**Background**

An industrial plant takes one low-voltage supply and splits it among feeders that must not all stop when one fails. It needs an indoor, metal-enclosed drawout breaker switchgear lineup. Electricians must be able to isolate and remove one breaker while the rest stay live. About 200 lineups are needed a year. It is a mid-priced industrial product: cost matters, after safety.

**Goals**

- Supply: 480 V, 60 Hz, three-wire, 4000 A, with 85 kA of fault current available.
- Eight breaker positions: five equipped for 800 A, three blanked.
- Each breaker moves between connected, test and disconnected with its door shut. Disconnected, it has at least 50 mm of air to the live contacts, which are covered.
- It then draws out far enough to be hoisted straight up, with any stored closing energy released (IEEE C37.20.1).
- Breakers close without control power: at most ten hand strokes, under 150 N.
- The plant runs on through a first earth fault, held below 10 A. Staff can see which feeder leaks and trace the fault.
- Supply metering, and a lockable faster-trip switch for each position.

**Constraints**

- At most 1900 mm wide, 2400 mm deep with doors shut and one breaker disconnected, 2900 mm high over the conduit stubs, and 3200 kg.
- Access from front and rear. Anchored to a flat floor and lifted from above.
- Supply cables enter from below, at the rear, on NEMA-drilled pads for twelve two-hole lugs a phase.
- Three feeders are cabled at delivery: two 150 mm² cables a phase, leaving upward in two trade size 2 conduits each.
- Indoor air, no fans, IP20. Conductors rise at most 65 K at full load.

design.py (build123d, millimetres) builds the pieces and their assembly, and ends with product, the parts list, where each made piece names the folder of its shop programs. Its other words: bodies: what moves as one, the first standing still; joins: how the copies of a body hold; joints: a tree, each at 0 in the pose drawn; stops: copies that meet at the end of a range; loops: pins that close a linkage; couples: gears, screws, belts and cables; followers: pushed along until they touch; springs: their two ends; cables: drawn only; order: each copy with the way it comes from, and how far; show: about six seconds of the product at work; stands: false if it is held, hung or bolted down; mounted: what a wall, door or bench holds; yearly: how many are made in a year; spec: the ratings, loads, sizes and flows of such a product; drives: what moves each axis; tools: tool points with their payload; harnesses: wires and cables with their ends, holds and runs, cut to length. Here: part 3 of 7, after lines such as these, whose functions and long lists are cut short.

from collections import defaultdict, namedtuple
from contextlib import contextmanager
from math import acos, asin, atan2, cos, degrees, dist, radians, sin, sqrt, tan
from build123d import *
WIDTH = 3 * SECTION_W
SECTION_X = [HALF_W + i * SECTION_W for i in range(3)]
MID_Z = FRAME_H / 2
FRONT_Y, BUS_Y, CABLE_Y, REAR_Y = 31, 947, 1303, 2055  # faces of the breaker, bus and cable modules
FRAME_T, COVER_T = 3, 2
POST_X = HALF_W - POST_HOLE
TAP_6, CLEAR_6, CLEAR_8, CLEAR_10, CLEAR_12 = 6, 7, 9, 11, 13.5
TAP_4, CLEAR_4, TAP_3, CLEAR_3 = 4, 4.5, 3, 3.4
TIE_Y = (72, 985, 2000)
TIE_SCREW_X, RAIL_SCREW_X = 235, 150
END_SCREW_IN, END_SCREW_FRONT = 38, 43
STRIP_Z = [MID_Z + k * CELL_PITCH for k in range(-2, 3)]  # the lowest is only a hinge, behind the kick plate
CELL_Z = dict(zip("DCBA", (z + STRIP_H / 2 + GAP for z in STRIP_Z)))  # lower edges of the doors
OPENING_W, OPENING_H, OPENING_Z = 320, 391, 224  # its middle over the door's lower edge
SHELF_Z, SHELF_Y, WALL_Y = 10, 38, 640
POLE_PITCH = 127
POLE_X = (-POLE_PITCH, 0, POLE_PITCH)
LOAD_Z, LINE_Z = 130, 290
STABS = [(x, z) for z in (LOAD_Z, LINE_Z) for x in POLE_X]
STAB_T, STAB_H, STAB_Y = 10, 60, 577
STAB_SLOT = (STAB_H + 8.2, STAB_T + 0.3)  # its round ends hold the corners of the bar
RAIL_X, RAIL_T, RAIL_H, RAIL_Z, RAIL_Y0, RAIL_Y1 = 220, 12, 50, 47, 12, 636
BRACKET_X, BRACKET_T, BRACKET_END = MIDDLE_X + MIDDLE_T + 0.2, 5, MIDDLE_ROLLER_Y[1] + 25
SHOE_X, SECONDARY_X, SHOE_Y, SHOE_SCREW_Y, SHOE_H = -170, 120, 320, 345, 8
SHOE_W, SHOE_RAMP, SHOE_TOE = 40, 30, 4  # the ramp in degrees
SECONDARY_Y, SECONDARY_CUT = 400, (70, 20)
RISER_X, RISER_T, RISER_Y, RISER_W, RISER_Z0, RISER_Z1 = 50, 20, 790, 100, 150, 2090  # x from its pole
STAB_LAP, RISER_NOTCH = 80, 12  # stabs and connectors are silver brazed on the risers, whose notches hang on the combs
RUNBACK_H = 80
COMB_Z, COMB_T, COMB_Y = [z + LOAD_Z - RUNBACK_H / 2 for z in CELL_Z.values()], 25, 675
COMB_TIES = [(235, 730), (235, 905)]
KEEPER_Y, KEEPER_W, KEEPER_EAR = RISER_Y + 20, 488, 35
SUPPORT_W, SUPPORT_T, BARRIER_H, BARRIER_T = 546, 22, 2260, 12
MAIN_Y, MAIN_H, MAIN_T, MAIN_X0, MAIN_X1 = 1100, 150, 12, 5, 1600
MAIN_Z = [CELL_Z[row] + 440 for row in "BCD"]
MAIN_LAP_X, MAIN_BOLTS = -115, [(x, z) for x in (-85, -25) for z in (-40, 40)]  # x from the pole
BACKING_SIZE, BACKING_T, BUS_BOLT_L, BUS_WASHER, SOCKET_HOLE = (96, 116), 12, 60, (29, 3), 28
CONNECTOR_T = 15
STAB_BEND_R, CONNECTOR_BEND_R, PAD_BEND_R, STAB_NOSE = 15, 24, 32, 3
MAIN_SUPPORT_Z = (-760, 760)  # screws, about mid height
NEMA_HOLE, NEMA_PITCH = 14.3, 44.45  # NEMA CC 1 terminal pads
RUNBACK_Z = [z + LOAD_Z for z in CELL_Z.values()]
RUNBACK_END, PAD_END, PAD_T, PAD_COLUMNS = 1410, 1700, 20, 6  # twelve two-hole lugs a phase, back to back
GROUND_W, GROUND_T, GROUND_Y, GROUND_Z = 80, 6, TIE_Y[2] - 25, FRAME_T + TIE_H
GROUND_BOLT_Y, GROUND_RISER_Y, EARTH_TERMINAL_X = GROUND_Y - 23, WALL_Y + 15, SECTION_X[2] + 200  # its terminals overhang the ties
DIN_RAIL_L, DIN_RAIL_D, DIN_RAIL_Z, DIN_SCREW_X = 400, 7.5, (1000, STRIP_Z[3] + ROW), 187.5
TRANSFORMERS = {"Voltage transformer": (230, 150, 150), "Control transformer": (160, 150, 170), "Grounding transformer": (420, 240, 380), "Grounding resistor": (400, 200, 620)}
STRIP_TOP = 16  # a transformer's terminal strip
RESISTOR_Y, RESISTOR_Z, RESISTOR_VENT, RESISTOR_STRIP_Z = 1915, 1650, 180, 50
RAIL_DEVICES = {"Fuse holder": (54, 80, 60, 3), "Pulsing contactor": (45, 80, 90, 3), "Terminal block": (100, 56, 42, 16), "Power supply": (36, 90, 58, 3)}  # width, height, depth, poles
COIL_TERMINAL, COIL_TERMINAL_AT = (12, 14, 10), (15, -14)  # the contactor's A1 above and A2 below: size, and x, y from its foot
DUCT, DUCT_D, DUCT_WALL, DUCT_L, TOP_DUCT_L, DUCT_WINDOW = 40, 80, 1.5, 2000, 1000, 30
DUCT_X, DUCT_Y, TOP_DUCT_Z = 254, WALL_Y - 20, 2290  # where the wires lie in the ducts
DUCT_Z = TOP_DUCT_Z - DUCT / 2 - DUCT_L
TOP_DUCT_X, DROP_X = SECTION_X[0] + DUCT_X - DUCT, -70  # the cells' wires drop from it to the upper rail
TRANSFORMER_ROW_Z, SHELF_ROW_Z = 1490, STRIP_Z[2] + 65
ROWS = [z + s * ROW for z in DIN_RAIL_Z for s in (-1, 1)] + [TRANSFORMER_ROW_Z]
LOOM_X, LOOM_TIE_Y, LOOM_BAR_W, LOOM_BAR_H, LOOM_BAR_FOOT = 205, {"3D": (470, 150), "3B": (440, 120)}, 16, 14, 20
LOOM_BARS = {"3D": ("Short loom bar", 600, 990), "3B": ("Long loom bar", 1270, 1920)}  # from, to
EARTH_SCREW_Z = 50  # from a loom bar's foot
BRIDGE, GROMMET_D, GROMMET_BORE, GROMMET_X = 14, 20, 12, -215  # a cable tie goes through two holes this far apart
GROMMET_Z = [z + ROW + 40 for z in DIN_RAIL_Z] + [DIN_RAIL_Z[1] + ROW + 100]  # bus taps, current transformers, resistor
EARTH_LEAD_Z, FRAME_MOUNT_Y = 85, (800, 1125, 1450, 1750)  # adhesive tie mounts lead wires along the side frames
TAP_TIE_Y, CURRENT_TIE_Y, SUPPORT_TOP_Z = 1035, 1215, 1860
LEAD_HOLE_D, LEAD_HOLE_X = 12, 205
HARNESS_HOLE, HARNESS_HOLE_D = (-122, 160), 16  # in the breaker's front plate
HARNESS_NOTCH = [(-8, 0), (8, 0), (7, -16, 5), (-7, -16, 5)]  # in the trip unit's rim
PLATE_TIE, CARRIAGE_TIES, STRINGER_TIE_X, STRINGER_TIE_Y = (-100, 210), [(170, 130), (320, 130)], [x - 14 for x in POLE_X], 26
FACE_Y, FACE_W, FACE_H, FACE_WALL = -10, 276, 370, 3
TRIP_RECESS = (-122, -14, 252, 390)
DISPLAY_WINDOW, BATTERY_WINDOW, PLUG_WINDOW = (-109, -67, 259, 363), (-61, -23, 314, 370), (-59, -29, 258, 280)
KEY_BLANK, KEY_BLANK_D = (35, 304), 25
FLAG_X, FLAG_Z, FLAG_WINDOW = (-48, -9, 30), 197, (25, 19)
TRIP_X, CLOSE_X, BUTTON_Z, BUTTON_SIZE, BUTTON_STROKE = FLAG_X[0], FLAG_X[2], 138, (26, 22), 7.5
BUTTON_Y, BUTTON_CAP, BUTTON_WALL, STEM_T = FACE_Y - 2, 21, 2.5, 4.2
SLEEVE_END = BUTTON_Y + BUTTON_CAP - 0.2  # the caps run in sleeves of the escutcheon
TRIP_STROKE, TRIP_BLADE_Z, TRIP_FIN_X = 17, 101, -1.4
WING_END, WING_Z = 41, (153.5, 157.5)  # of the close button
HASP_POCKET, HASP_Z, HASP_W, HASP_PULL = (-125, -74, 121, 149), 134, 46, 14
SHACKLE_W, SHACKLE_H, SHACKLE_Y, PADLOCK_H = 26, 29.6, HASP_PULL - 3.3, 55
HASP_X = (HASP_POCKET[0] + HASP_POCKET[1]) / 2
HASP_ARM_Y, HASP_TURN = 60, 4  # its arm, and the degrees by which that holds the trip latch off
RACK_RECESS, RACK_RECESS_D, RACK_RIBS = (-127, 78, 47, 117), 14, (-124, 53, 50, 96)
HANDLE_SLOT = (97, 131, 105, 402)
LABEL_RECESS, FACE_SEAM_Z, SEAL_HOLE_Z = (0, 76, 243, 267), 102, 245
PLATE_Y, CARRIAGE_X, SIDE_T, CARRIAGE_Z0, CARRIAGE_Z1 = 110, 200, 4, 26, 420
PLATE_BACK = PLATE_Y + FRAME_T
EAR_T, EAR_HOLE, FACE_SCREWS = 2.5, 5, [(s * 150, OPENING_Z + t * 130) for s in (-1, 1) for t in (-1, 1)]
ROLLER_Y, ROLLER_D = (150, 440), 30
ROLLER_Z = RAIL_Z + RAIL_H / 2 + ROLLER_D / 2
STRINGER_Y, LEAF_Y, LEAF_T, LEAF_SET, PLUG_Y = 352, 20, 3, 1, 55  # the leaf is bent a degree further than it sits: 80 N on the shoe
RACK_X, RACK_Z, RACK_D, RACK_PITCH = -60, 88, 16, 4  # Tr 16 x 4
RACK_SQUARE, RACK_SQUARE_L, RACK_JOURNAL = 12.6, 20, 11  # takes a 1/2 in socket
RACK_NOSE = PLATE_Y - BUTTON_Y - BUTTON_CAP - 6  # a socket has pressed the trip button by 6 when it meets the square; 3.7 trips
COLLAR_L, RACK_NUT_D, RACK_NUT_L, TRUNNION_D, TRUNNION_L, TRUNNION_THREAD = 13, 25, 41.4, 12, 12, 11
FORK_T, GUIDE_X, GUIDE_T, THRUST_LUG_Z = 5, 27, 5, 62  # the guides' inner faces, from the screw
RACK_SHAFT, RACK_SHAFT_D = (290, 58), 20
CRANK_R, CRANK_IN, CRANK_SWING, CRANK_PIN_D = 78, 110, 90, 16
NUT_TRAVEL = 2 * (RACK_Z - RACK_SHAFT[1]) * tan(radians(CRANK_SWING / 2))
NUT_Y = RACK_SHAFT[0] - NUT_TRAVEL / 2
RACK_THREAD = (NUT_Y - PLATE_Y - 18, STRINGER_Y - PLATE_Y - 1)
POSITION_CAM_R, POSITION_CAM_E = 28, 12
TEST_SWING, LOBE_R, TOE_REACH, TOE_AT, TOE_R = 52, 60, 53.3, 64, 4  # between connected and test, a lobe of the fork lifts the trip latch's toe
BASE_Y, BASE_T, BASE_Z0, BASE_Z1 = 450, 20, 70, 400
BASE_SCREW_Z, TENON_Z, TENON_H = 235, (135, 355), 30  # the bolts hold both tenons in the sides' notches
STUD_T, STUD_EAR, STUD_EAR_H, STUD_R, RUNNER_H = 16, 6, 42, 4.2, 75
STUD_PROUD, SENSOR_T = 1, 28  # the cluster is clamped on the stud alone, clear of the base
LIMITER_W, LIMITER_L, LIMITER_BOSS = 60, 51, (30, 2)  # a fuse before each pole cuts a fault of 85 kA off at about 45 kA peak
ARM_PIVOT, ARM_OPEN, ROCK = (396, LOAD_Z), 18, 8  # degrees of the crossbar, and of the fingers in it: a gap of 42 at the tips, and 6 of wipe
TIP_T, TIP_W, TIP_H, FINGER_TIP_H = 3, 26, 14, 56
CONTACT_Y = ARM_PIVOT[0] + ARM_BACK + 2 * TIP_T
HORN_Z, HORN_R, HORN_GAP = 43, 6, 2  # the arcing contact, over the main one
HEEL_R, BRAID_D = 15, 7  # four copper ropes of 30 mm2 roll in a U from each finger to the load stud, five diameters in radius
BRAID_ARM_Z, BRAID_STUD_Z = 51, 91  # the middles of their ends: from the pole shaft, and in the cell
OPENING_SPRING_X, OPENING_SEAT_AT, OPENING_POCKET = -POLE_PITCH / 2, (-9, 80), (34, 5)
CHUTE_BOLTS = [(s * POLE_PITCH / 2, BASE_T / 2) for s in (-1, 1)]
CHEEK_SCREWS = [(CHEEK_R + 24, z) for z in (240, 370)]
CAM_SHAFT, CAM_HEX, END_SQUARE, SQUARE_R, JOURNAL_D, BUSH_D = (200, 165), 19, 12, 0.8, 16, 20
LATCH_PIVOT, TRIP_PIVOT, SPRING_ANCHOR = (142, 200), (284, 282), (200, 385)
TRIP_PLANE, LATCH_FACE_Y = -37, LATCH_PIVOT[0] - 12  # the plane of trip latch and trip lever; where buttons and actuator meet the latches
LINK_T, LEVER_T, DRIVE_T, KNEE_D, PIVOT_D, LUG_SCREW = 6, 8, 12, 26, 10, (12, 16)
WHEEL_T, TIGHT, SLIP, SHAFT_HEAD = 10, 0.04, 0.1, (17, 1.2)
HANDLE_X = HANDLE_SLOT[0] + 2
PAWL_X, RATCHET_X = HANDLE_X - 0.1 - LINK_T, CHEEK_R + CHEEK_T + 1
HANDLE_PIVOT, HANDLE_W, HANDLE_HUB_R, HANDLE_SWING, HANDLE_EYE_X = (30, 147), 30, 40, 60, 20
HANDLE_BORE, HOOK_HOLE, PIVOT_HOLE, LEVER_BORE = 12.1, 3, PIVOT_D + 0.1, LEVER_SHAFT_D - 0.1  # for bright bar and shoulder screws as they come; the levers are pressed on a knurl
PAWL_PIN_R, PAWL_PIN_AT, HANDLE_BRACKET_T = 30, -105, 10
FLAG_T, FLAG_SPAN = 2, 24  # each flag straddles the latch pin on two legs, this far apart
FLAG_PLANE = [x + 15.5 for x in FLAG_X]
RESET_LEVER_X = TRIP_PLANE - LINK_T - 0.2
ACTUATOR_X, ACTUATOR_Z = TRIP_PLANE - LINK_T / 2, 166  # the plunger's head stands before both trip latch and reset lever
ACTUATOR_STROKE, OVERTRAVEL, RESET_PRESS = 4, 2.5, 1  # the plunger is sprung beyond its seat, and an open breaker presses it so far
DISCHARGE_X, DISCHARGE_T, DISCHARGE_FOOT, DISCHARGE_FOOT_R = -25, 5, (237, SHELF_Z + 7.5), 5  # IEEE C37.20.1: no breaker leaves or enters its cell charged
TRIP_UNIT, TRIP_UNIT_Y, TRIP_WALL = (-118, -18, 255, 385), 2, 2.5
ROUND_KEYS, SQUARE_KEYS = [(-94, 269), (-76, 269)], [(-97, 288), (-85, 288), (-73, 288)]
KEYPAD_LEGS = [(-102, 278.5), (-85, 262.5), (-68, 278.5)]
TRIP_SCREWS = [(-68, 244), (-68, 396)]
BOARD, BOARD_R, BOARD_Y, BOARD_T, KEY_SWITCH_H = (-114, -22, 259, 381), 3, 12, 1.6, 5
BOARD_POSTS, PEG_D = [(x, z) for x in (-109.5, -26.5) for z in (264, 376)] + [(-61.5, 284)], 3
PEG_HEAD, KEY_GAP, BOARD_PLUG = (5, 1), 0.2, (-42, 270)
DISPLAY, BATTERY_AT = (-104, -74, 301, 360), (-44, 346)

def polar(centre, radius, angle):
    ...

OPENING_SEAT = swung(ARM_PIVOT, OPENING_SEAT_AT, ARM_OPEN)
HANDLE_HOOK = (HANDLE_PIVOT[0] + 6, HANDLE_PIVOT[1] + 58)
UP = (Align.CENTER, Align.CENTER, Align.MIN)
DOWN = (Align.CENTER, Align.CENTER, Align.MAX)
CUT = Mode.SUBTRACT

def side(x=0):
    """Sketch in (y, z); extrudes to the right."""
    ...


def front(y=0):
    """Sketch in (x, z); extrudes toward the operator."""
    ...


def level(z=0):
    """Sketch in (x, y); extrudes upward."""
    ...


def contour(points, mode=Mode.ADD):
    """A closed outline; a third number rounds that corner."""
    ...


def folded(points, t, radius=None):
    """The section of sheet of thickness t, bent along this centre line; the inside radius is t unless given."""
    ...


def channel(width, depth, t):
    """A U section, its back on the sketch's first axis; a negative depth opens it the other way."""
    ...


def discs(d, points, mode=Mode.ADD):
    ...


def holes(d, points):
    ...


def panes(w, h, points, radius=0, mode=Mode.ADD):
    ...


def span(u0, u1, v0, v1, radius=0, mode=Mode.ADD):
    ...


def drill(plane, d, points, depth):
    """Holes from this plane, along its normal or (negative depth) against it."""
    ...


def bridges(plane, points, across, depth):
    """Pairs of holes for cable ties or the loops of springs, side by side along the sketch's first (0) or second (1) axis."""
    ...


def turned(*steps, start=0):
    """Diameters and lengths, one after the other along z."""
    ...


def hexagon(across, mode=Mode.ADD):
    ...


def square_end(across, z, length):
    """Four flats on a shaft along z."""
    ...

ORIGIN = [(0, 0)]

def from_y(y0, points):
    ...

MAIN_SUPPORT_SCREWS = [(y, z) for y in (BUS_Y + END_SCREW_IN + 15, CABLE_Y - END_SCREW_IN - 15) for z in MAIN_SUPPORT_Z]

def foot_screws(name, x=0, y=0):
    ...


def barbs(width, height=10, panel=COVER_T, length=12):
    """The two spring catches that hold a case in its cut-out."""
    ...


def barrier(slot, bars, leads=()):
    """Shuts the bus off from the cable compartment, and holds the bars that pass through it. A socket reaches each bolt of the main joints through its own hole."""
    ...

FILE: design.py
def make_feeder_barrier():
    return barrier(STAB_SLOT, [(x, z) for x in POLE_X for z in RUNBACK_Z])


def make_incoming_barrier():
    return barrier((MAIN_H + 18, PAD_T + 1), [(x + PAD_X, z) for x, z in zip(POLE_X, MAIN_Z)], [(GROMMET_X, GROMMET_Z[2]), (LEAD_HOLE_X, EARTH_LEAD_Z)])


def make_riser():
    """The origin is its lower front corner."""
    with BuildPart() as part:
        with BuildSketch(side()):
            span(0, RISER_W, 0, RISER_Z1 - RISER_Z0)
            for z in COMB_Z:
                span(0, RISER_NOTCH, z - COMB_T / 2 - 1 - RISER_Z0, z + COMB_T / 2 - RISER_Z0, mode=CUT)
        extrude(amount=RISER_T)
    return part.part


COMB_D = BUS_Y - FRAME_T - COMB_Y
RISER_MID_X = [x + RISER_X + RISER_T / 2 for x in POLE_X]


def riser_slots(floor, mouth):
    """A slot for each riser, its corners relieved."""
    for x in RISER_MID_X:
        span(x - RISER_T / 2 - 0.15, x + RISER_T / 2 + 0.15, *sorted((floor, mouth)), mode=CUT)
        holes(9, [(x + s * (RISER_T / 2 - 2), floor + (3 if mouth > floor else -3)) for s in (-1, 1)])


def make_riser_comb():
    """Its slots are open to the rear, and hold the risers over their whole width."""
    with BuildPart() as part:
        with BuildSketch(level(-COMB_T / 2)):
            span(-SUPPORT_W / 2, SUPPORT_W / 2, 0, COMB_D)
            riser_slots(RISER_Y + RISER_NOTCH - COMB_Y, COMB_D)
        extrude(amount=COMB_T)
        with BuildSketch(front()):  # grooves that brace the runbacks
            panes(STAB_SLOT[1], COMB_T, [(x, COMB_T / 2) for x in POLE_X])
        extrude(amount=-COMB_D, mode=CUT)
        drill(front(COMB_D), 8, [(-POST_X, 0), (POST_X, 0)], 34)
        bridges(level(-COMB_T / 2), [(x, y - COMB_Y) for x, y in COMB_TIES], 0, COMB_T)
    return part.part


def make_riser_keeper():
    """A comb that goes on from behind, just over each line stab: it holds the risers forward and halves their spans. Its ears lie on the frame's flanges, y = 0."""
    seat, half = BUS_Y + FRAME_T, KEEPER_W / 2
    edge = [(half, KEEPER_Y - seat, 5), (half, 0, 4.5), (SUPPORT_W / 2, 0), (SUPPORT_W / 2, KEEPER_EAR)]
    with BuildPart() as part:
        with BuildSketch(level(-COMB_T / 2)):
            contour(edge + [(-x, *rest) for x, *rest in edge[::-1]])
            riser_slots(RISER_Y + RISER_W - seat, KEEPER_Y - seat)
        extrude(amount=COMB_T)
        drill(front(), 8, [(-POST_X, 0), (POST_X, 0)], -KEEPER_EAR)
    return part.part


MAIN_JOINTS = [x + pole for x in SECTION_X for pole in POLE_X]


def make_main_bar():
    with BuildPart() as part:
        with BuildSketch(front()):
            span(0, MAIN_X1 - MAIN_X0, -MAIN_H / 2, MAIN_H / 2)
            holes(CLEAR_12, [(pole + x - MAIN_X0, z) for pole in MAIN_JOINTS for x, z in MAIN_BOLTS])
        extrude(amount=-MAIN_T)
    return part.part


def make_backing_plate():
    """The steel nut plate of a main joint; x from the pole."""
    with BuildPart() as part:
        with BuildSketch(front()):
            panes(*BACKING_SIZE, [((MAIN_BOLTS[0][0] + MAIN_BOLTS[-1][0]) / 2, 0)], 8)
            holes(12, MAIN_BOLTS)
        extrude(amount=BACKING_T)
    return part.part


TAP_TIES = [(TAP_TIE_Y, z + s * MAIN_H) for z, s in zip(MAIN_Z, (-1, -1, 1))]
CURRENT_TIES = [(CURRENT_TIE_Y, z + 120) for z in MAIN_Z]


def make_main_bus_support():
    with BuildPart() as part:
        with BuildSketch(side()):
            span(END_SCREW_IN + 6, CABLE_Y - BUS_Y - END_SCREW_IN - 6, MAIN_SUPPORT_Z[0] - 25, MAIN_SUPPORT_Z[1] + 25, 5)
            panes(2 * MAIN_T + 0.3, MAIN_H + 8, [(MAIN_Y + MAIN_T - BUS_Y, z - MID_Z) for z in MAIN_Z], 4, CUT)
            holes(CLEAR_6, from_y(BUS_Y, MAIN_SUPPORT_SCREWS))
        extrude(amount=SUPPORT_T)
        bridges(side(), [(y - BUS_Y, z - MID_Z) for y, z in TAP_TIES + CURRENT_TIES], 0, SUPPORT_T)
        bridges(side(), [(TAP_TIE_Y - BUS_Y, SUPPORT_TOP_Z - MID_Z)], 1, SUPPORT_T)
    return part.part


CONNECTOR_LINE = [(MAIN_LAP_X, -CONNECTOR_T / 2), (RISER_X - CONNECTOR_T / 2, -CONNECTOR_T / 2), (RISER_X - CONNECTOR_T / 2, RISER_Y - MAIN_Y)]


def make_riser_connector():
    """An angle from the main bus's front face (y = 0) to the side of a riser; x from the pole."""
    with BuildPart() as part:
        with BuildSketch():
            folded(CONNECTOR_LINE, CONNECTOR_T, CONNECTOR_BEND_R)
        extrude(amount=MAIN_H / 2, both=True)
        drill(front(), CLEAR_12, MAIN_BOLTS, CONNECTOR_T)
    return part.part


PAD_X, PAD_Y = 55, MAIN_Y + 2 * MAIN_T
PAD_LINE = [(MAIN_LAP_X, PAD_T / 2), (PAD_X, PAD_T / 2), (PAD_X, PAD_END - PAD_Y)]


def make_incoming_pad():
    """An angle from the main bus's rear face (y = 0) into the cable compartment; x from the pole."""
    with BuildPart() as part:
        with BuildSketch():
            folded(PAD_LINE, PAD_T, PAD_BEND_R)
        extrude(amount=MAIN_H / 2, both=True)
        drill(front(), CLEAR_12, MAIN_BOLTS, -PAD_T)
        with BuildSketch(side(PAD_X - PAD_T / 2)):  # three NEMA four-hole pads in a row
            with Locations((PAD_END - PAD_Y - 20 - (PAD_COLUMNS - 1) * NEMA_PITCH / 2, 0)), GridLocations(NEMA_PITCH, NEMA_PITCH, PAD_COLUMNS, 2):
                Circle(NEMA_HOLE / 2)
        extrude(amount=PAD_T, mode=CUT)
    return part.part


CURRENT_TRANSFORMER_W, GROUND_SENSOR_SIZE = 120, (350, 140, 40)
BAR_PLAY = 2  # in their windows; the clamp draws one side against its bar


def make_current_transformer():
    with BuildPart() as part:
        with BuildSketch(front()):
            RectangleRounded(CURRENT_TRANSFORMER_W, 240, 30)
            panes(PAD_T + BAR_PLAY, MAIN_H + 1, [(BAR_PLAY / 2, 0)], mode=CUT)
        extrude(amount=25, both=True)
    return part.part


def make_ground_sensor():
    """One core round a feeder's three runbacks: it answers only to what leaks to earth."""
    width, height, depth = GROUND_SENSOR_SIZE
    with BuildPart() as part:
        with BuildSketch(front()):
            RectangleRounded(width, height, 30)
            panes(STAB_T + BAR_PLAY, RUNBACK_H + 1, [(-POLE_PITCH, 0), (BAR_PLAY / 2, 0), (POLE_PITCH, 0)], mode=CUT)
        extrude(amount=depth / 2, both=True)
    return part.part


GROUND_SCREW_X = [x + s * TIE_SCREW_X for x, s in zip(SECTION_X, (-1, 1, 1))]


def make_ground_bus():
    """Each section has two NEMA two-hole pads, for the station's earth and the feeders'."""
    with BuildPart() as part:
        with BuildSketch():
            span(10, WIDTH - 10, -GROUND_W / 2, GROUND_W / 2)
            holes(CLEAR_6, [(x, TIE_Y[2] - GROUND_Y) for x in GROUND_SCREW_X])
            with Locations((0, GROUND_BOLT_Y - GROUND_Y)):
                holes(NEMA_HOLE, [(x + k * NEMA_PITCH, 0) for x in SECTION_X for k in (-2, -1, 1, 2)])
                holes(CLEAR_12, [(x + SHOE_X, 0) for x in SECTION_X[:2]])
                holes(TAP_6, [(EARTH_TERMINAL_X, 0)])
        extrude(amount=GROUND_T)
    return part.part


GROUND_RISER_LINE = [(CELL_Z["A"] + SHELF_Z + 20 - GROUND_Z - GROUND_T, GROUND_T / 2), (GROUND_T / 2, GROUND_T / 2), (GROUND_T / 2, GROUND_BOLT_Y + 25 - GROUND_RISER_Y)]


def make_ground_riser():
    """From the ground bus forward and, along its own x, up behind the wall; the cells' shoes are brazed to it."""
    with BuildPart() as part:
        with BuildSketch():
            folded(GROUND_RISER_LINE, GROUND_T, STAB_BEND_R)
        extrude(amount=SHOE_W / 2, both=True)
        drill(side(), CLEAR_12, [(GROUND_BOLT_Y - GROUND_RISER_Y, 0)], GROUND_T)
    return part.part


# ---- Bought auxiliary equipment
def make_transformer(name, coils):
    width, depth, height = TRANSFORMERS[name]
    with BuildPart() as part:
        with BuildSketch():
            Rectangle(width, depth + 44)
            holes(CLEAR_6, foot_screws(name))
        extrude(amount=FRAME_T)
        Box(width, depth / 2, height, align=UP)
        with BuildSketch(level(height / 5)):
            with GridLocations(width / coils, 0, coils, 1):
                RectangleRounded(0.85 * width / coils, depth - 10, 25)
        extrude(amount=0.6 * height)
        with Locations((0, 0, height)):
            Box(0.7 * width, 24, STRIP_TOP, align=UP)
    return part.part


def make_grounding_resistor():
    width, depth, height = TRANSFORMERS["Grounding resistor"]
    with BuildPart() as part:
        with BuildSketch():
            Rectangle(width, depth + 44)
            holes(CLEAR_6, foot_screws("Grounding resistor"))
        extrude(amount=FRAME_T)
        with GridLocations(width - 4, 0, 2, 1):
            Box(4, depth, height, align=UP)
        with BuildSketch(side()):
            with Locations((0, height / 2 + 20)), GridLocations(100, 135, 2, 4):
                Circle(32)
        extrude(amount=width / 2 - 2, both=True)
        with Locations((-(width + STRIP_TOP) / 2, 0, RESISTOR_STRIP_Z)):  # terminals, below the hot elements
            Box(STRIP_TOP, 80, 24)
    return part.part


def make_din_rail():
    with BuildPart() as part:  # EN 60715, 35 x 7.5
        with BuildSketch(side()):
            folded([(-7, -17.5), (-7, -13), (-0.5, -13), (-0.5, 13), (-7, 13), (-7, 17.5)], 1, 0.8)
        extrude(amount=DIN_RAIL_L / 2, both=True)
        with BuildSketch(front()):
            with GridLocations(25, 0, 16, 1):
                SlotOverall(15, 5.3)
        extrude(amount=1, mode=CUT)
    return part.part


def make_rail_device(name):
    """A device with a DIN foot; the face of the rail's lips is y = 0."""
    width, height, depth, poles = RAIL_DEVICES[name]
    with BuildPart() as part:
        with BuildSketch(side()):
            span(-0.7 * depth, 5.5, -height / 2, height / 2)
            span(-depth, 0, -0.28 * height, 0.28 * height)
            span(0, 5.5, -16, 16, mode=CUT)
            span(0, 1.2, -17.6, 17.6, mode=CUT)
        extrude(amount=width / 2, both=True)
        with BuildSketch(front(-0.7 * depth)):
            with GridLocations(width / poles, 0.78 * height, poles, 2):
                Circle(2)
        extrude(amount=-6, mode=CUT)
    return part.part


def make_pulsing_contactor():
    """The coil's terminals stand behind those of the three main poles."""
    (x, y), (_, depth, rise) = COIL_TERMINAL_AT, COIL_TERMINAL
    heights = [s * (RAIL_DEVICES["Pulsing contactor"][1] + rise) / 2 for s in (-1, 1)]
    body = make_rail_device("Pulsing contactor")
    with BuildPart() as part:
        add(body)
        with Locations(*[(x, y, z) for z in heights]):
            Box(*COIL_TERMINAL)
        drill(front(y - depth / 2), 4, [(x, z) for z in heights], -4)
    return part.part


# ---- Wire ways
def make_duct(length, exits):
    """Along z, its back on y = 0 and its cover on."""
    with BuildPart() as part:
        with BuildSketch(), Locations((0, -DUCT_D / 2)):
            Rectangle(DUCT, DUCT_D)
            Rectangle(DUCT - 2 * DUCT_WALL, DUCT_D - 2 * DUCT_WALL, mode=CUT)
        extrude(amount=length)
        with BuildSketch(side()):
            panes(DUCT_D - 4 * DUCT_WALL, DUCT_WINDOW, [(-DUCT_D / 2, z) for z in exits])
        extrude(amount=-DUCT, mode=CUT)
    return part.part

def make_wire_duct():
    return make_duct(DUCT_L, [z - DUCT_Z for z in STRIP_Z[1:] + ROWS + [SHELF_ROW_Z]])


def make_top_duct():
    return make_duct(TOP_DUCT_L, [TOP_DUCT_X + TOP_DUCT_L - x - u for x, u in zip(SECTION_X, (DUCT_X, DUCT_X, DROP_X))])


def make_grommet():
    with BuildPart() as part:
        turned((GROMMET_D + 2, 2), (GROMMET_D, FRAME_T), (GROMMET_D + 6, 3), start=-FRAME_T - 2)
        chamfer(part.edges().sort_by(Axis.Z)[0], 1.5)
        Hole(GROMMET_BORE / 2)
    return part.part


def make_loom_bar(cell):
    """A joggled strip that stands off the inside of a door (y = 0); the door's loom is tied along it."""
    _, low, high = LOOM_BARS[cell]
    rise = LOOM_BAR_H - COVER_T
    foot = [(COVER_T / 2, 0), (COVER_T / 2, LOOM_BAR_FOOT), (COVER_T / 2 + rise, LOOM_BAR_FOOT + rise)]
    with BuildPart() as part:
        with BuildSketch(side()):
            folded(foot + [(y, high - low - z) for y, z in foot[::-1]], COVER_T)
        extrude(amount=LOOM_BAR_W / 2, both=True)
        drill(front(LOOM_BAR_H), TAP_4, [(0, EARTH_SCREW_Z)], COVER_T)
    return part.part


# ---- Breaker face
def pocket(y, bounds, depth, radius=2, mode=CUT, draft=1):
    """A drafted recess, or the wall behind one, that narrows rearward from y."""
    x0, x1, z0, z1 = bounds
    with BuildSketch(Plane((0, y, 0), (1, 0, 0), (0, 1, 0))) as mouth:
        span(x0, x1, -z1, -z0, radius)
    extrude(mouth.sketch, amount=depth, taper=draft, mode=mode)


def ears(y, size, screws):
    """Lugs on a cover's rim, which lie on the front plate."""
    with BuildSketch(front(y)) as lugs:
        panes(*size, screws, 3)
        holes(EAR_HOLE, screws)
    extrude(lugs.sketch, amount=EAR_T)


def grown(bounds, by):
    return bounds[0] - by, bounds[1] + by, bounds[2] - by, bounds[3] + by


def about(x, z, size):
    return x - size[0] / 2, x + size[0] / 2, z - size[1] / 2, z + size[1] / 2


HANDLE_BED, HANDLE_TOP = 17, 385  # depth of the handle's pocket, and where the handle ends in it
HANDLE_DRAFT = 3
TRIP_RECESS_D, TRIP_COVER_SEAM, TRIP_COVER_RISE = 5, 2, 1.2
RECESSES = ((TRIP_RECESS, TRIP_RECESS_D), (HASP_POCKET, 10), (RACK_RECESS, RACK_RECESS_D))


def make_escutcheon():
    """The breaker's front cover; its face is y = 0."""
    depth = PLATE_Y - FACE_Y
    flare = 2 * depth * tan(radians(1))
    with BuildPart() as part:
        with BuildSketch(front(depth)):
            panes(FACE_W + flare, FACE_H + flare, [(0, OPENING_Z)], 8)
        extrude(amount=depth, taper=1)
        fillet(part.faces().sort_by(Axis.Y)[0].edges(), 3)
        ears(depth, (24, 20), FACE_SCREWS)
        with BuildSketch(front(depth)):
            panes(FACE_W + flare - 2 * FACE_WALL, FACE_H + flare - 2 * FACE_WALL, [(0, OPENING_Z)], 5)
        extrude(amount=depth - FACE_WALL, taper=1, mode=CUT)
        for bounds, sunk in RECESSES:
            pocket(1, grown(bounds, 2.5), sunk + FACE_WALL - 1, 3, Mode.ADD)
        for bounds, sunk in RECESSES:
            pocket(0, bounds, sunk)
        pocket(1, grown((*HANDLE_SLOT[:2], FLAG_Z, HANDLE_SLOT[3]), 2), HANDLE_BED + FACE_WALL - 1, 3, Mode.ADD)
        pocket(0, HANDLE_SLOT, HANDLE_BED, draft=HANDLE_DRAFT)
        pocket(0, (*HANDLE_SLOT[:3], HANDLE_TOP + 3), HANDLE_BED + 2 * FACE_WALL, draft=HANDLE_DRAFT)
        with BuildSketch(front(TRIP_RECESS_D)):  # the trip unit's cover, with its seam all round, is moulded in
            span(*grown(TRIP_RECESS, -TRIP_COVER_SEAM), 1)
        extrude(amount=TRIP_COVER_RISE, taper=3)
        with BuildSketch(front(RACK_RECESS_D)):  # ribbed field round the racking screw
            with Locations(((RACK_RIBS[0] + RACK_RIBS[1]) / 2, (RACK_RIBS[2] + RACK_RIBS[3]) / 2)), GridLocations(0, 5.5, 1, 9):
                Rectangle(RACK_RIBS[1] - RACK_RIBS[0], 2)
            span(RACK_X - 28, RACK_X + 20, RACK_Z - 18, RACK_RECESS[3], mode=CUT)
        extrude(amount=10, taper=1)
        sleeves = [grown(about(x, BUTTON_Z, BUTTON_SIZE), 0.3) for x in (TRIP_X, CLOSE_X)]
        for bounds in sleeves:
            pocket(1, grown(bounds, 2.5), SLEEVE_END - FACE_Y - 1, 3, Mode.ADD)
            pocket(0, grown(bounds, 0.1), SLEEVE_END - FACE_Y, 0.8, draft=0.5)
        windows = [DISPLAY_WINDOW, BATTERY_WINDOW, PLUG_WINDOW, about(RACK_X, RACK_Z, (34, 34))]
        windows += [about(x, FLAG_Z, FLAG_WINDOW) for x in FLAG_X]
        windows += [about(HASP_X, HASP_Z, (HASP_W + 1, FRAME_T + 1))]
        for bounds in windows:
            pocket(0, bounds, RACK_RECESS_D + FACE_WALL + 1, 0.8)
        with BuildSketch(front()):  # knock-out for a key lock
            discs(KEY_BLANK_D, [KEY_BLANK])
            holes(KEY_BLANK_D - 4, [KEY_BLANK])
        extrude(amount=-1.5, mode=CUT)
        with BuildSketch(front()):  # bed of the rating label, and the seam under the handle
            span(*LABEL_RECESS, 1)
            span(RACK_RECESS[1] - 1, FACE_W / 2 + 1, FACE_SEAM_Z - 0.6, FACE_SEAM_Z + 0.6)
        extrude(amount=-0.6, mode=CUT)
        seals = [(TRIP_RECESS[0] + 5.5, 321), (TRIP_RECESS[1] - 5.5, 321), ((TRIP_RECESS[0] + TRIP_RECESS[1]) / 2, SEAL_HOLE_Z)]
        drill(front(), 3, seals, -TRIP_RECESS_D - FACE_WALL)  # for a sealing wire
    return part.part


def button_cap():
    """A hollow cap with a flange behind its sleeve; its face is y = 0."""
    width, height = BUTTON_SIZE
    with BuildSketch(front(BUTTON_CAP)) as cap:
        RectangleRounded(width, height, 2)
    extrude(cap.sketch, amount=BUTTON_CAP, taper=0.5)
    pocket(BUTTON_CAP, about(0, 0, (width + 4, height + 4)), BUTTON_WALL, mode=Mode.ADD)
    with BuildSketch(front(BUTTON_CAP + BUTTON_WALL)) as hollow:
        RectangleRounded(width - 2 * BUTTON_WALL, height - 2 * BUTTON_WALL, 1)
    extrude(hollow.sketch, amount=BUTTON_CAP, taper=1, mode=CUT)
    drill(front(), 16, ORIGIN, -0.5)


def button_rib(x, outline):
    """An upright blade behind the cap"""
    root, tip = min(p[0] for p in outline), max(p[0] for p in outline)
    with BuildPart() as rib:
        with BuildSketch(side(x)):
            contour(outline)
        extrude(amount=STEM_T, both=True)
        pocket(root, (x - STEM_T / 2, x + STEM_T / 2, -60, 30), tip - root, 0, Mode.INTERSECT, 0.5)
    return rib.part


BUTTON_TIP, BUTTON_BACK = LATCH_FACE_Y - BUTTON_Y, BUTTON_CAP + BUTTON_WALL


def make_trip_button():
    """Its apron hangs before the racking square, so the crank's socket trips the breaker before it can turn the screw.
    The padlock slide's arm, once it is pulled, stands behind its fin: then the socket can't go on."""
    shoulder, finger = PLATE_Y - TRIP_STROKE - BUTTON_Y, HASP_ARM_Y - TRIP_STROKE - 0.1 - BUTTON_Y
    low, z = RACK_Z - 3 - BUTTON_Z, TRIP_BLADE_Z - BUTTON_Z
    fin = button_rib(TRIP_FIN_X, [(2, 9.4), (2, -9.4), (BUTTON_CAP + 1, -9.4), (BUTTON_CAP + 1, low + 2), (BUTTON_BACK + 2, low + 3), (40, -12, 5), (finger, -8), (finger, 0), (BUTTON_BACK, 9)])
    blade = button_rib(TRIP_PLANE - TRIP_X, [(BUTTON_CAP + 1, -11), (BUTTON_CAP + 1, z - 4.4), (BUTTON_TIP, z - 3), (BUTTON_TIP, z + 3), (shoulder, z + 3.4), (shoulder, z + 6.5), (48, z + 7.5, 10)])
    with BuildPart() as part:
        button_cap()
        pocket(BUTTON_CAP, (TRIP_FIN_X - STEM_T / 2, BUTTON_SIZE[0] / 2 + 2, low, -BUTTON_SIZE[1] / 2 + 2), BUTTON_WALL, mode=Mode.ADD)
        add([fin, blade])
    return part.part


def make_close_button():
    """The padlock slide's arm, once it is pulled, stands behind its fin; while the breaker is closed, the contact flag's tooth stands behind its wing."""
    shoulder, end, wing = PLATE_Y - BUTTON_STROKE - BUTTON_Y, HASP_ARM_Y - HASP_PULL - 0.3 - BUTTON_Y, WING_END - BUTTON_Y
    low, top = (z - BUTTON_Z for z in WING_Z)
    blade = button_rib(0, [(2, 9.4), (2, -9.4), (end, -8), (end, -2.2), (BUTTON_TIP, -1.2), (BUTTON_TIP, 5.4), (shoulder, 5.8), (shoulder, 8), (wing, top - 1), (BUTTON_CAP, top - 0.5), (BUTTON_CAP, 9.4)])
    with BuildPart() as part:
        button_cap()
        pocket(BUTTON_CAP, (FLAG_PLANE[0] - 4 - CLOSE_X, STEM_T, low, top), wing - BUTTON_CAP, 1, Mode.ADD, 0.5)
        add(blade)
    return part.part


def make_padlock_slide():
    """Its shoulders stop it behind the escutcheon and on the front plate."""
    depth = PLATE_Y - FACE_Y
    with BuildPart() as part:
        with BuildSketch(level(-FRAME_T / 2)):
            span(-HASP_W / 2, HASP_W / 2, 0, depth, 2)
            span(-HASP_W / 2 - 4, HASP_W / 2 + 4, 10 + FACE_WALL + HASP_PULL, depth)
            span(-8, 8, depth - 5, depth + HASP_PULL + 8, 2)
            span(0, CLOSE_X + 8 - HASP_X, HASP_ARM_Y - FACE_Y, HASP_ARM_Y + 30 - FACE_Y, 2)  # holds the trip latch off and bars both buttons
            holes(8, [(s * SHACKLE_W / 2, SHACKLE_Y) for s in (-1, 1)])
        extrude(amount=FRAME_T)
    return part.part


def make_padlock():
    """The origin is on the shackle's left leg, where it leaves the body."""
    with BuildPart() as part:
        with BuildSketch():
            span(-9, SHACKLE_W + 9, -7, 7, 5)
        extrude(amount=-PADLOCK_H)
        drill(level(), 6.4, [(0, 0), (SHACKLE_W, 0)], -10)
    return part.part


def make_padlock_shackle():
    with BuildPart() as part:
        with BuildLine(Plane.XZ):
            Line((0, -10), (0, SHACKLE_H))
            RadiusArc((0, SHACKLE_H), (SHACKLE_W, SHACKLE_H), SHACKLE_W / 2)
            Line((SHACKLE_W, SHACKLE_H), (SHACKLE_W, -10))
        with BuildSketch(level(-10)):
            Circle(3.2)
        sweep()
    return part.part


def make_charging_handle():
    """About its pivot; its left face is x = 0."""
    face, back = FACE_Y + 1 - HANDLE_PIVOT[0], FACE_Y + HANDLE_BED - HANDLE_PIVOT[0]
    hook = (HANDLE_HOOK[0] - HANDLE_PIVOT[0], HANDLE_HOOK[1] - HANDLE_PIVOT[1])
    with BuildPart() as part:
        with BuildSketch(side()) as outline:
            Circle(HANDLE_HUB_R)
            contour([(-18, 25), (-18, 46, 8), (face, 72, 4), (face, HANDLE_TOP - HANDLE_PIVOT[1], 3), (back, HANDLE_TOP - HANDLE_PIVOT[1], 3), (back, 80, 6), (hook[0], hook[1] + 10, 3), (hook[0], 25)])
            fillet(outline.vertices().sort_by_distance((-6, 25, 0))[:2], 1.5)
        extrude(amount=HANDLE_W)
        with BuildSketch(side()):  # boss against the bracket
            Circle(10)
        extrude(amount=-6.8)
        blend_root(part, 10, -side())
        with BuildSketch(side(HANDLE_EYE_X)):  # eye for the return spring
            span(hook[0] - 4, hook[0] + 9, hook[1] - 4.5, hook[1] + 4.5, 4)
            holes(HOOK_HOLE, [(hook[0] + 4.5, hook[1])])
        extrude(amount=2, both=True)
        fillet(next(face for face in part.faces().filter_by(Axis.Y) if face.inner_wires()).inner_wires()[0].edges(), 0.8)
        drill(side(-7), HANDLE_BORE, ORIGIN, HANDLE_W + 7)
        drill(side(HANDLE_W), 20, ORIGIN, -7.2)
        fillet(part.edges().filter_by(GeomType.CIRCLE).filter_by_position(Axis.X, HANDLE_W - 7.3, HANDLE_W - 7.1).sort_by(SortBy.RADIUS)[-1], 0.8)
        drill(side(), 8, [polar((0, 0), PAWL_PIN_R, PAWL_PIN_AT)], 16)
    return part.part


def keys(play=0):
    discs(13 + play, ROUND_KEYS)
    panes(9 + play, 6 + play, SQUARE_KEYS, 1)


def make_trip_unit_case(tail=0):
    """A cup on the front plate, with its rating plug; its face is y = 0. The tails of its pegs are heat-staked over the board."""
    depth = PLATE_Y - TRIP_UNIT_Y
    with BuildPart() as part:
        with BuildSketch(front(depth)):
            span(*grown(TRIP_UNIT, 2), 6)
        extrude(amount=depth, taper=1)
        ears(depth, (16, 21), TRIP_SCREWS)
        with BuildSketch(front(depth)):
            span(*grown(TRIP_UNIT, 2 - TRIP_WALL), 4)
        extrude(amount=depth - TRIP_WALL, taper=1, mode=CUT)
        fillet(part.faces().filter_by(Axis.Y).sort_by(Axis.Y)[1].edges(), 0.8)
        with Locations(*[Plane((x, TRIP_WALL, z), (1, 0, 0), (0, 1, 0)) for x, z in BOARD_POSTS]):
            Cone(2.3, 2.1, BOARD_Y - TRIP_WALL, align=UP)
            Cylinder(PEG_D / 2 - 0.1, BOARD_Y + BOARD_T - TRIP_WALL + tail, align=UP)
            if not tail:
                turned(PEG_HEAD, start=BOARD_Y + BOARD_T - TRIP_WALL)
        with BuildSketch(front()):
            span(*grown(PLUG_WINDOW, -2.5), 1)
        extrude(amount=1.5, taper=3)
        with BuildSketch(front(TRIP_WALL)):
            span(*grown(PLUG_WINDOW, -2.5 - TRIP_WALL), 1)
        extrude(amount=1.5, taper=3, mode=CUT)
        with BuildSketch(front()):
            span(*DISPLAY)
            discs(18, [BATTERY_AT])
            keys(0.6)
        extrude(amount=-TRIP_WALL, mode=CUT)
        with BuildSketch(level(TRIP_UNIT[2])), Locations((PLATE_TIE[0], depth)):  # way out for the harness
            contour(HARNESS_NOTCH)
        extrude(amount=TRIP_WALL, both=True, mode=CUT)
    return part.part


def make_trip_keypad():
    """A mat behind the case's face, on three legs that stand on the board; each key has a peg that reaches to its switch."""
    with BuildPart() as part:
        with BuildSketch(front(TRIP_WALL)):
            span(-105, -65, 259.5, 295, 3)
        extrude(amount=-1.5)
        with BuildSketch(front(TRIP_WALL)):
            keys()
        extrude(amount=TRIP_WALL + 2, taper=3)
        with BuildSketch(front(TRIP_WALL)):
            discs(4.5, ROUND_KEYS + SQUARE_KEYS)
        extrude(amount=TRIP_WALL + KEY_GAP + KEY_SWITCH_H - BOARD_Y)
        with BuildSketch(front(TRIP_WALL)):
            discs(4, KEYPAD_LEGS)
        extrude(amount=TRIP_WALL - BOARD_Y)
    return part.part


def make_trip_display():
    with BuildPart() as part:
        with BuildSketch(front()):
            span(*grown(DISPLAY, -0.1))
        extrude(amount=-2.5)
        with BuildSketch(front(2.5)):
            span(*grown(DISPLAY, 2))
        extrude(amount=-9.5)
    return part.part


def make_battery_cap():
    with BuildPart() as part:
        turned((17.8, BOARD_Y), (22, 3), start=-BOARD_Y)
        barbs(17.8, 3, TRIP_WALL, 8)
        with Locations((0, 0, 3)):
            Box(2, 12, 3, mode=CUT)
    return part.part


def make_trip_board():
    with BuildPart() as part:
        with BuildSketch():
            span(*BOARD, BOARD_R)
            holes(PEG_D, BOARD_POSTS)
        extrude(amount=BOARD_T)
    return part.part


def make_trip_actuator():
    with BuildPart() as part:  # its threaded nose goes into the front plate
        turned((12, 6), (26, 40), start=-6)
        drill(level(-6), 5.1, ORIGIN, 26 + OVERTRAVEL)
    return part.part


def make_actuator_plunger():
    with BuildPart() as part:
        turned((5, 20 + LATCH_FACE_Y - PLATE_Y), start=PLATE_Y - LATCH_FACE_Y)
        turned((10, 3), start=PLATE_Y - LATCH_FACE_Y)
    return part.part


# ---- Carriage and racking gear
def make_carriage_side():
    """The large hole at the top takes the hoist's hook."""
    rear = BASE_Y + BASE_T
    with BuildPart() as part:
        with BuildSketch(side(-SIDE_T / 2)):
            contour([(PLATE_Y, CARRIAGE_Z0, 3), (rear + 4, CARRIAGE_Z0, 6), (rear + 4, BASE_Z1, 6), (360, CARRIAGE_Z1 + 25, 10), (270, CARRIAGE_Z1 + 25, 10), (PLATE_Y, CARRIAGE_Z1, 3)])
            holes(25, [(315, CARRIAGE_Z1 - 5)])
            holes(RACK_SHAFT_D + 0.2, [RACK_SHAFT])
            holes(10, [(y, ROLLER_Z) for y in ROLLER_Y])
            holes(CLEAR_8, [(BASE_Y + BASE_T / 2, BASE_SCREW_Z)])
            panes(2 * BASE_T, TENON_H + 0.2, [(rear, z + 0.1) for z in TENON_Z], mode=CUT)
            holes(14, [LATCH_PIVOT])  # the latch pin goes in here
            holes(30, [CAM_SHAFT])  # riveting punch and anvil reach the cam shaft's ends through here
        extrude(amount=SIDE_T)
        bridges(side(-SIDE_T / 2), CARRIAGE_TIES, 1, SIDE_T)
    return part.part


def make_carriage_front():
    """The steel barrier behind the escutcheon; its slots guide the latches, flags and buttons."""
    z = LATCH_PIVOT[1]
    with BuildPart() as part:
        with BuildSketch(level(CARRIAGE_Z0)):
            channel(2 * CARRIAGE_X, 22, FRAME_T)
        extrude(amount=CARRIAGE_Z1 - CARRIAGE_Z0)
        with BuildSketch(front()):
            discs(TAP_4, FACE_SCREWS + TRIP_SCREWS)
            discs(TAP_6, CHEEK_SCREWS)
            discs(RACK_D + 0.2, [(RACK_X, RACK_Z)])
            discs(12, [(ACTUATOR_X, ACTUATOR_Z)])
            panes(16.4, FRAME_T + 0.4, [(HASP_X, HASP_Z)])
            span(TRIP_PLANE - FRAME_T / 2, TRIP_PLANE + FRAME_T / 2, TRIP_BLADE_Z - 3.7, TRIP_BLADE_Z + 3.7)
            span(CLOSE_X - FRAME_T / 2, CLOSE_X + FRAME_T / 2, BUTTON_Z - 2, BUTTON_Z + 6.1)
            for x, heights in ((TRIP_PLANE, (z - 14, z + 5)), (TRIP_PLANE, (HASP_Z - 22, HASP_Z)), (CLOSE_X, (z - 9.6, z + 5))):
                span(x - LINK_T / 2 - 0.2, x + LINK_T / 2 + 0.2, *heights)
            for x, t in ((RESET_LEVER_X, LINK_T), (DISCHARGE_X, DISCHARGE_T)):
                span(x - t / 2 - 0.2, x + t / 2 + 0.2, z - 14, z + 5)
            for x, right, left in zip(FLAG_PLANE, ((180, 246), (118, 218), (72, 224)), ((146, 246), (184, 218), (184, 224))):
                span(x - FRAME_T / 2, x + FRAME_T / 2, *right)
                span(x - FLAG_SPAN - FRAME_T / 2, x - FLAG_SPAN + FRAME_T / 2, *left)
            span(PAWL_X - 1, HANDLE_X + 5, 145, z + 20, 1)
            discs(HARNESS_HOLE_D, [HARNESS_HOLE])
        extrude(amount=-FRAME_T, mode=CUT)
        bridges(front(), [PLATE_TIE, (HANDLE_X + HANDLE_EYE_X, HANDLE_HOOK[1])], 0, -FRAME_T)
    return part.part


def make_carriage_stringer():
    edge = SIDE_T / 2
    with BuildPart() as part:
        with BuildSketch(side()):
            folded([(edge, BASE_Z0), (edge, CARRIAGE_Z0 + edge), (80, CARRIAGE_Z0 + edge)], SIDE_T)
        extrude(amount=CARRIAGE_X, both=True)
        with BuildSketch(front()):  # it rises only between two poles, to carry the racking screw
            contour([(RACK_X - 26, BASE_Z0), (RACK_X + 26, BASE_Z0), (RACK_X + 12, RACK_Z + 14, 8), (RACK_X - 12, RACK_Z + 14, 8)])
        extrude(amount=-SIDE_T)
        drill(front(), RACK_JOURNAL + 0.3, [(RACK_X, RACK_Z)], -SIDE_T)
        with BuildSketch(level(CARRIAGE_Z0)):
            panes(*SECONDARY_CUT, [(SECONDARY_X, PLUG_Y)])
        extrude(amount=SIDE_T, mode=CUT)
        bridges(level(CARRIAGE_Z0), [(x, STRINGER_TIE_Y) for x in STRINGER_TIE_X], 1, SIDE_T)
    return part.part


def make_ground_leaf():
    """Brazed under the stringer; its knee presses on the cell's shoe."""
    knee = SHELF_Z + SHOE_H + LEAF_T / 2 - CARRIAGE_Z0
    with BuildPart() as part:
        with BuildSketch(side(-SHOE_W / 2)):
            folded([(-9, -LEAF_T / 2), (14, -LEAF_T / 2), (100, knee - 0.05), (114, knee + 5)], LEAF_T)
        extrude(amount=SHOE_W)
    return part.part


def make_secondary_plug():
    drop = CARRIAGE_Z0 - SHELF_Z - SHOE_H
    with BuildPart() as part:
        Box(80, 30, drop - 2, align=UP)
        with GridLocations(12, 0, 6, 1):
            Box(5, 8, drop, align=UP)
        Box(SECONDARY_CUT[0] - 0.3, SECONDARY_CUT[1] - 0.3, 18, align=DOWN)
        barbs(SECONDARY_CUT[0], panel=SIDE_T)
    return part.part


def make_carriage_roller():
    """A flanged track roller; its stud's shoulder is z = 0."""
    reach = RAIL_X - CARRIAGE_X - SIDE_T
    with BuildPart() as part:
        turned((10, 8), (18, reach - 3.3), (ROLLER_D + 8, 3), (ROLLER_D, RAIL_T - 0.7), start=-8)
        with BuildSketch(level(reach + RAIL_T - 1)):
            hexagon(6)
        extrude(amount=-5, mode=CUT)
    return part.part


def make_racking_screw():
    """Along z, rearward from the front plate; the square takes the crank."""
    with BuildPart() as part:
        turned((RACK_D, RACK_NOSE + RACK_THREAD[1]), (RACK_JOURNAL, 8), start=-RACK_NOSE)
        chamfer(part.edges().sort_by(Axis.Z)[-1], 1)
        square_end(RACK_SQUARE, -RACK_NOSE, RACK_SQUARE_L)
    return part.part


def make_racking_collar():
    with BuildPart() as part:
        turned((34, COLLAR_L))
        Hole(RACK_D / 2)
        with Locations((12, 0, 0)):
            Box(12, 1.6, COLLAR_L, align=UP, mode=CUT)
    return part.part


def make_racking_nut():
    """A barrel along z, tapped for a trunnion screw at each end, with the racking thread across it."""
    with BuildPart() as part:
        Cylinder(RACK_NUT_D / 2, RACK_NUT_L)
        Hole(5)
        drill(front(RACK_NUT_D / 2), RACK_D, ORIGIN, RACK_NUT_D)
    return part.part


def make_racking_guide():
    """One stands on each side of the fork, from the front plate to the stringer. It bears the racking shaft, and its slot takes the fork's side force from the nut's trunnion, so that the screw is only pulled."""
    low, top = RACK_SHAFT[1] - 22, RACK_Z + 22
    with BuildPart() as part:
        with BuildSketch(side(-GUIDE_T / 2)):
            contour([(PLATE_BACK, THRUST_LUG_Z - 4), (NUT_Y - 40, THRUST_LUG_Z - 4, 20), (NUT_Y, low, 20), (STRINGER_Y, low), (STRINGER_Y, BASE_Z0), (NUT_Y + NUT_TRAVEL + 14, top, 14), (NUT_Y - 20, top, 20), (PLATE_BACK, RACK_Z + 8)])
            with Locations((RACK_SHAFT[0], RACK_Z)):
                SlotCenterToCenter(NUT_TRAVEL, TRUNNION_D + 0.2, mode=CUT)
            holes(RACK_SHAFT_D + 0.2, [RACK_SHAFT])
        extrude(amount=GUIDE_T)
    return part.part


def make_racking_shaft():
    reach = CARRIAGE_X + SIDE_T + 10.3
    with BuildPart() as part:
        turned((RACK_SHAFT_D, 2 * reach), start=-reach)
    return part.part


def make_racking_fork():
    """A channel beside the shaft, with two arms whose slots take the nut's trunnions; it is welded between the arms. The lobe on the right arm keeps the breaker trip-free between connected and test."""
    width, back, half, arm = RACK_NUT_L + 0.6 + 2 * FORK_T, 29, 17, RACK_Z - RACK_SHAFT[1]
    connected = TOE_AT - 90 - CRANK_SWING / 2
    foot, flank = TOE_REACH - (TOE_R + 0.4) * sqrt(2), 30
    ramps = [(polar((0, 0), foot, at), polar(polar((0, 0), foot, at), flank, at + s * 45)) for at, s in ((connected, 1), (connected + TEST_SWING, -1))]
    with BuildPart() as part:
        with BuildSketch(Plane((0, 0, back), (1, 0, 0), (0, -1, 0))):
            channel(width, -back, FORK_T)
        extrude(amount=18)
        with BuildSketch(side(-width / 2)):
            contour([(-18, -half), (arm + 16, -half, 5), (arm + 16, half, 5), (-18, half)])
        extrude(amount=FORK_T)
        with BuildSketch(side(width / 2)):
            contour([(-18, -half), (0, -half), *ramps[0], ramps[1][1], (arm + 16, -half - 1), (arm + 16, half, 5), (-18, half)])
            Circle(LOBE_R, mode=Mode.INTERSECT)
        extrude(amount=-FORK_T)
        with BuildSketch(side(-width / 2)):
            with Locations((arm + 15, 0)):
                SlotCenterToCenter(31, TRUNNION_D + 0.2)
            discs(RACK_SHAFT_D + 0.2, ORIGIN)
        extrude(amount=width, mode=CUT)
    return part.part


def blend_root(part, radius, plane):
    """A fillet where a cast pin rises from its face."""
    fillet(min((edge for edge in part.edges().filter_by(GeomType.CIRCLE) if abs(edge.radius - radius) < 0.01), key=lambda edge: plane.to_local_coords(edge.arc_center).Z), 1)


def make_racking_crank():
    """Arm and pin in one; the shaft's axis is z."""
    with BuildPart() as part:
        with BuildSketch():
            discs(36, ORIGIN)
            discs(26, [(CRANK_R, 0)])
            contour([(0, -17), (CRANK_R, -12), (CRANK_R, 12), (0, 17)])
            holes(RACK_SHAFT_D + 0.2, ORIGIN)
        extrude(amount=10)
        with Locations((CRANK_R, 0)):
            Cylinder(CRANK_PIN_D / 2, BRACKET_X + BRACKET_T + 1.6 - CARRIAGE_X - SIDE_T, align=UP)
        blend_root(part, CRANK_PIN_D / 2, level())
    return part.part


def make_position_cam():
    with BuildPart() as part:
        with BuildSketch(side(-WHEEL_T / 2)):
            discs(2 * POSITION_CAM_R, [(POSITION_CAM_E, 0)])
            holes(RACK_SHAFT_D + 0.2, ORIGIN)
        extrude(amount=WHEEL_T)
    return part.part


# ---- Poles
def make_pole_base():
    with BuildPart() as part:
        with BuildSketch(front()):
            span(-CARRIAGE_X, CARRIAGE_X, BASE_Z0, BASE_Z1)
            panes(2 * (CARRIAGE_X + SIDE_T), TENON_H, [(0, z) for z in TENON_Z])
            holes(9, [(s * CARRIAGE_X, z + t * (TENON_H + 9) / 2) for z in TENON_Z for s in (-1, 1) for t in (-1, 1)])  # corner reliefs
            panes(STUD_T + 0.3, STAB_H + 7, STABS, 4.5, CUT)
        extrude(amount=-BASE_T)
        for s in (-1, 1):
            drill(side(s * CARRIAGE_X), 8, [(BASE_T / 2, BASE_SCREW_Z)], -s * 22)
        drill(level(BASE_Z1), 6, CHUTE_BOLTS, -24)
        drill(front(), OPENING_POCKET[0], [(OPENING_SPRING_X, OPENING_SEAT[1])], -OPENING_POCKET[1])
    return part.part


def stud_blank(head, length):
    """A bar through the pole base, tapped for the cluster; the ears of its head bear on y = 0."""
    half = STAB_H / 2
    with BuildSketch(side(-STUD_T / 2)) as outline:
        contour([(0, head[-1][1]), (0, half), (length, half), (length, -half), (0, -half), (0, -STUD_EAR_H), (-STUD_EAR, -STUD_EAR_H), *head])
    extrude(outline.sketch, amount=STUD_T)
    drill(front(length), 10, ORIGIN, 22)


def make_line_stud():
    """The fingers' ends meet the horn over its tip first and leave it last; from there the arc runs up and back into the chute."""
    nose, low = CONTACT_Y - BASE_Y, -STAB_H / 2
    horn = nose - TIP_T + HORN_GAP - 0.7  # the corner that is rounded off
    with BuildPart() as part:
        stud_blank([(-STUD_EAR, low, STUD_R), (nose, low, 6), (nose, HORN_Z - (nose - horn) / tan(radians(15)), STUD_R), (horn, HORN_Z, HORN_R), (horn + RUNNER_H - HORN_Z, RUNNER_H, 3)], BASE_T + STUD_PROUD)
    return part.part


def make_load_stud():
    """Its nose carries the pole shaft, and the braids are brazed on its chin; its ears bear on the current sensor. It ends level with the limiter."""
    y = ARM_PIVOT[0] - BASE_Y + SENSOR_T
    chin = BRAID_STUD_Z - BRAID_D - 3 - LOAD_Z
    with BuildPart() as part:
        stud_blank([(y - HEEL_R, chin, 2), (y - HEEL_R, HEEL_R, 14), (-STUD_EAR, HEEL_R, STUD_R), (-STUD_EAR, STUD_EAR_H)], SENSOR_T + BASE_T + STUD_PROUD + LIMITER_L)
        drill(side(-STUD_T / 2), PIVOT_HOLE, [(y, 0)], STUD_T)
    return part.part
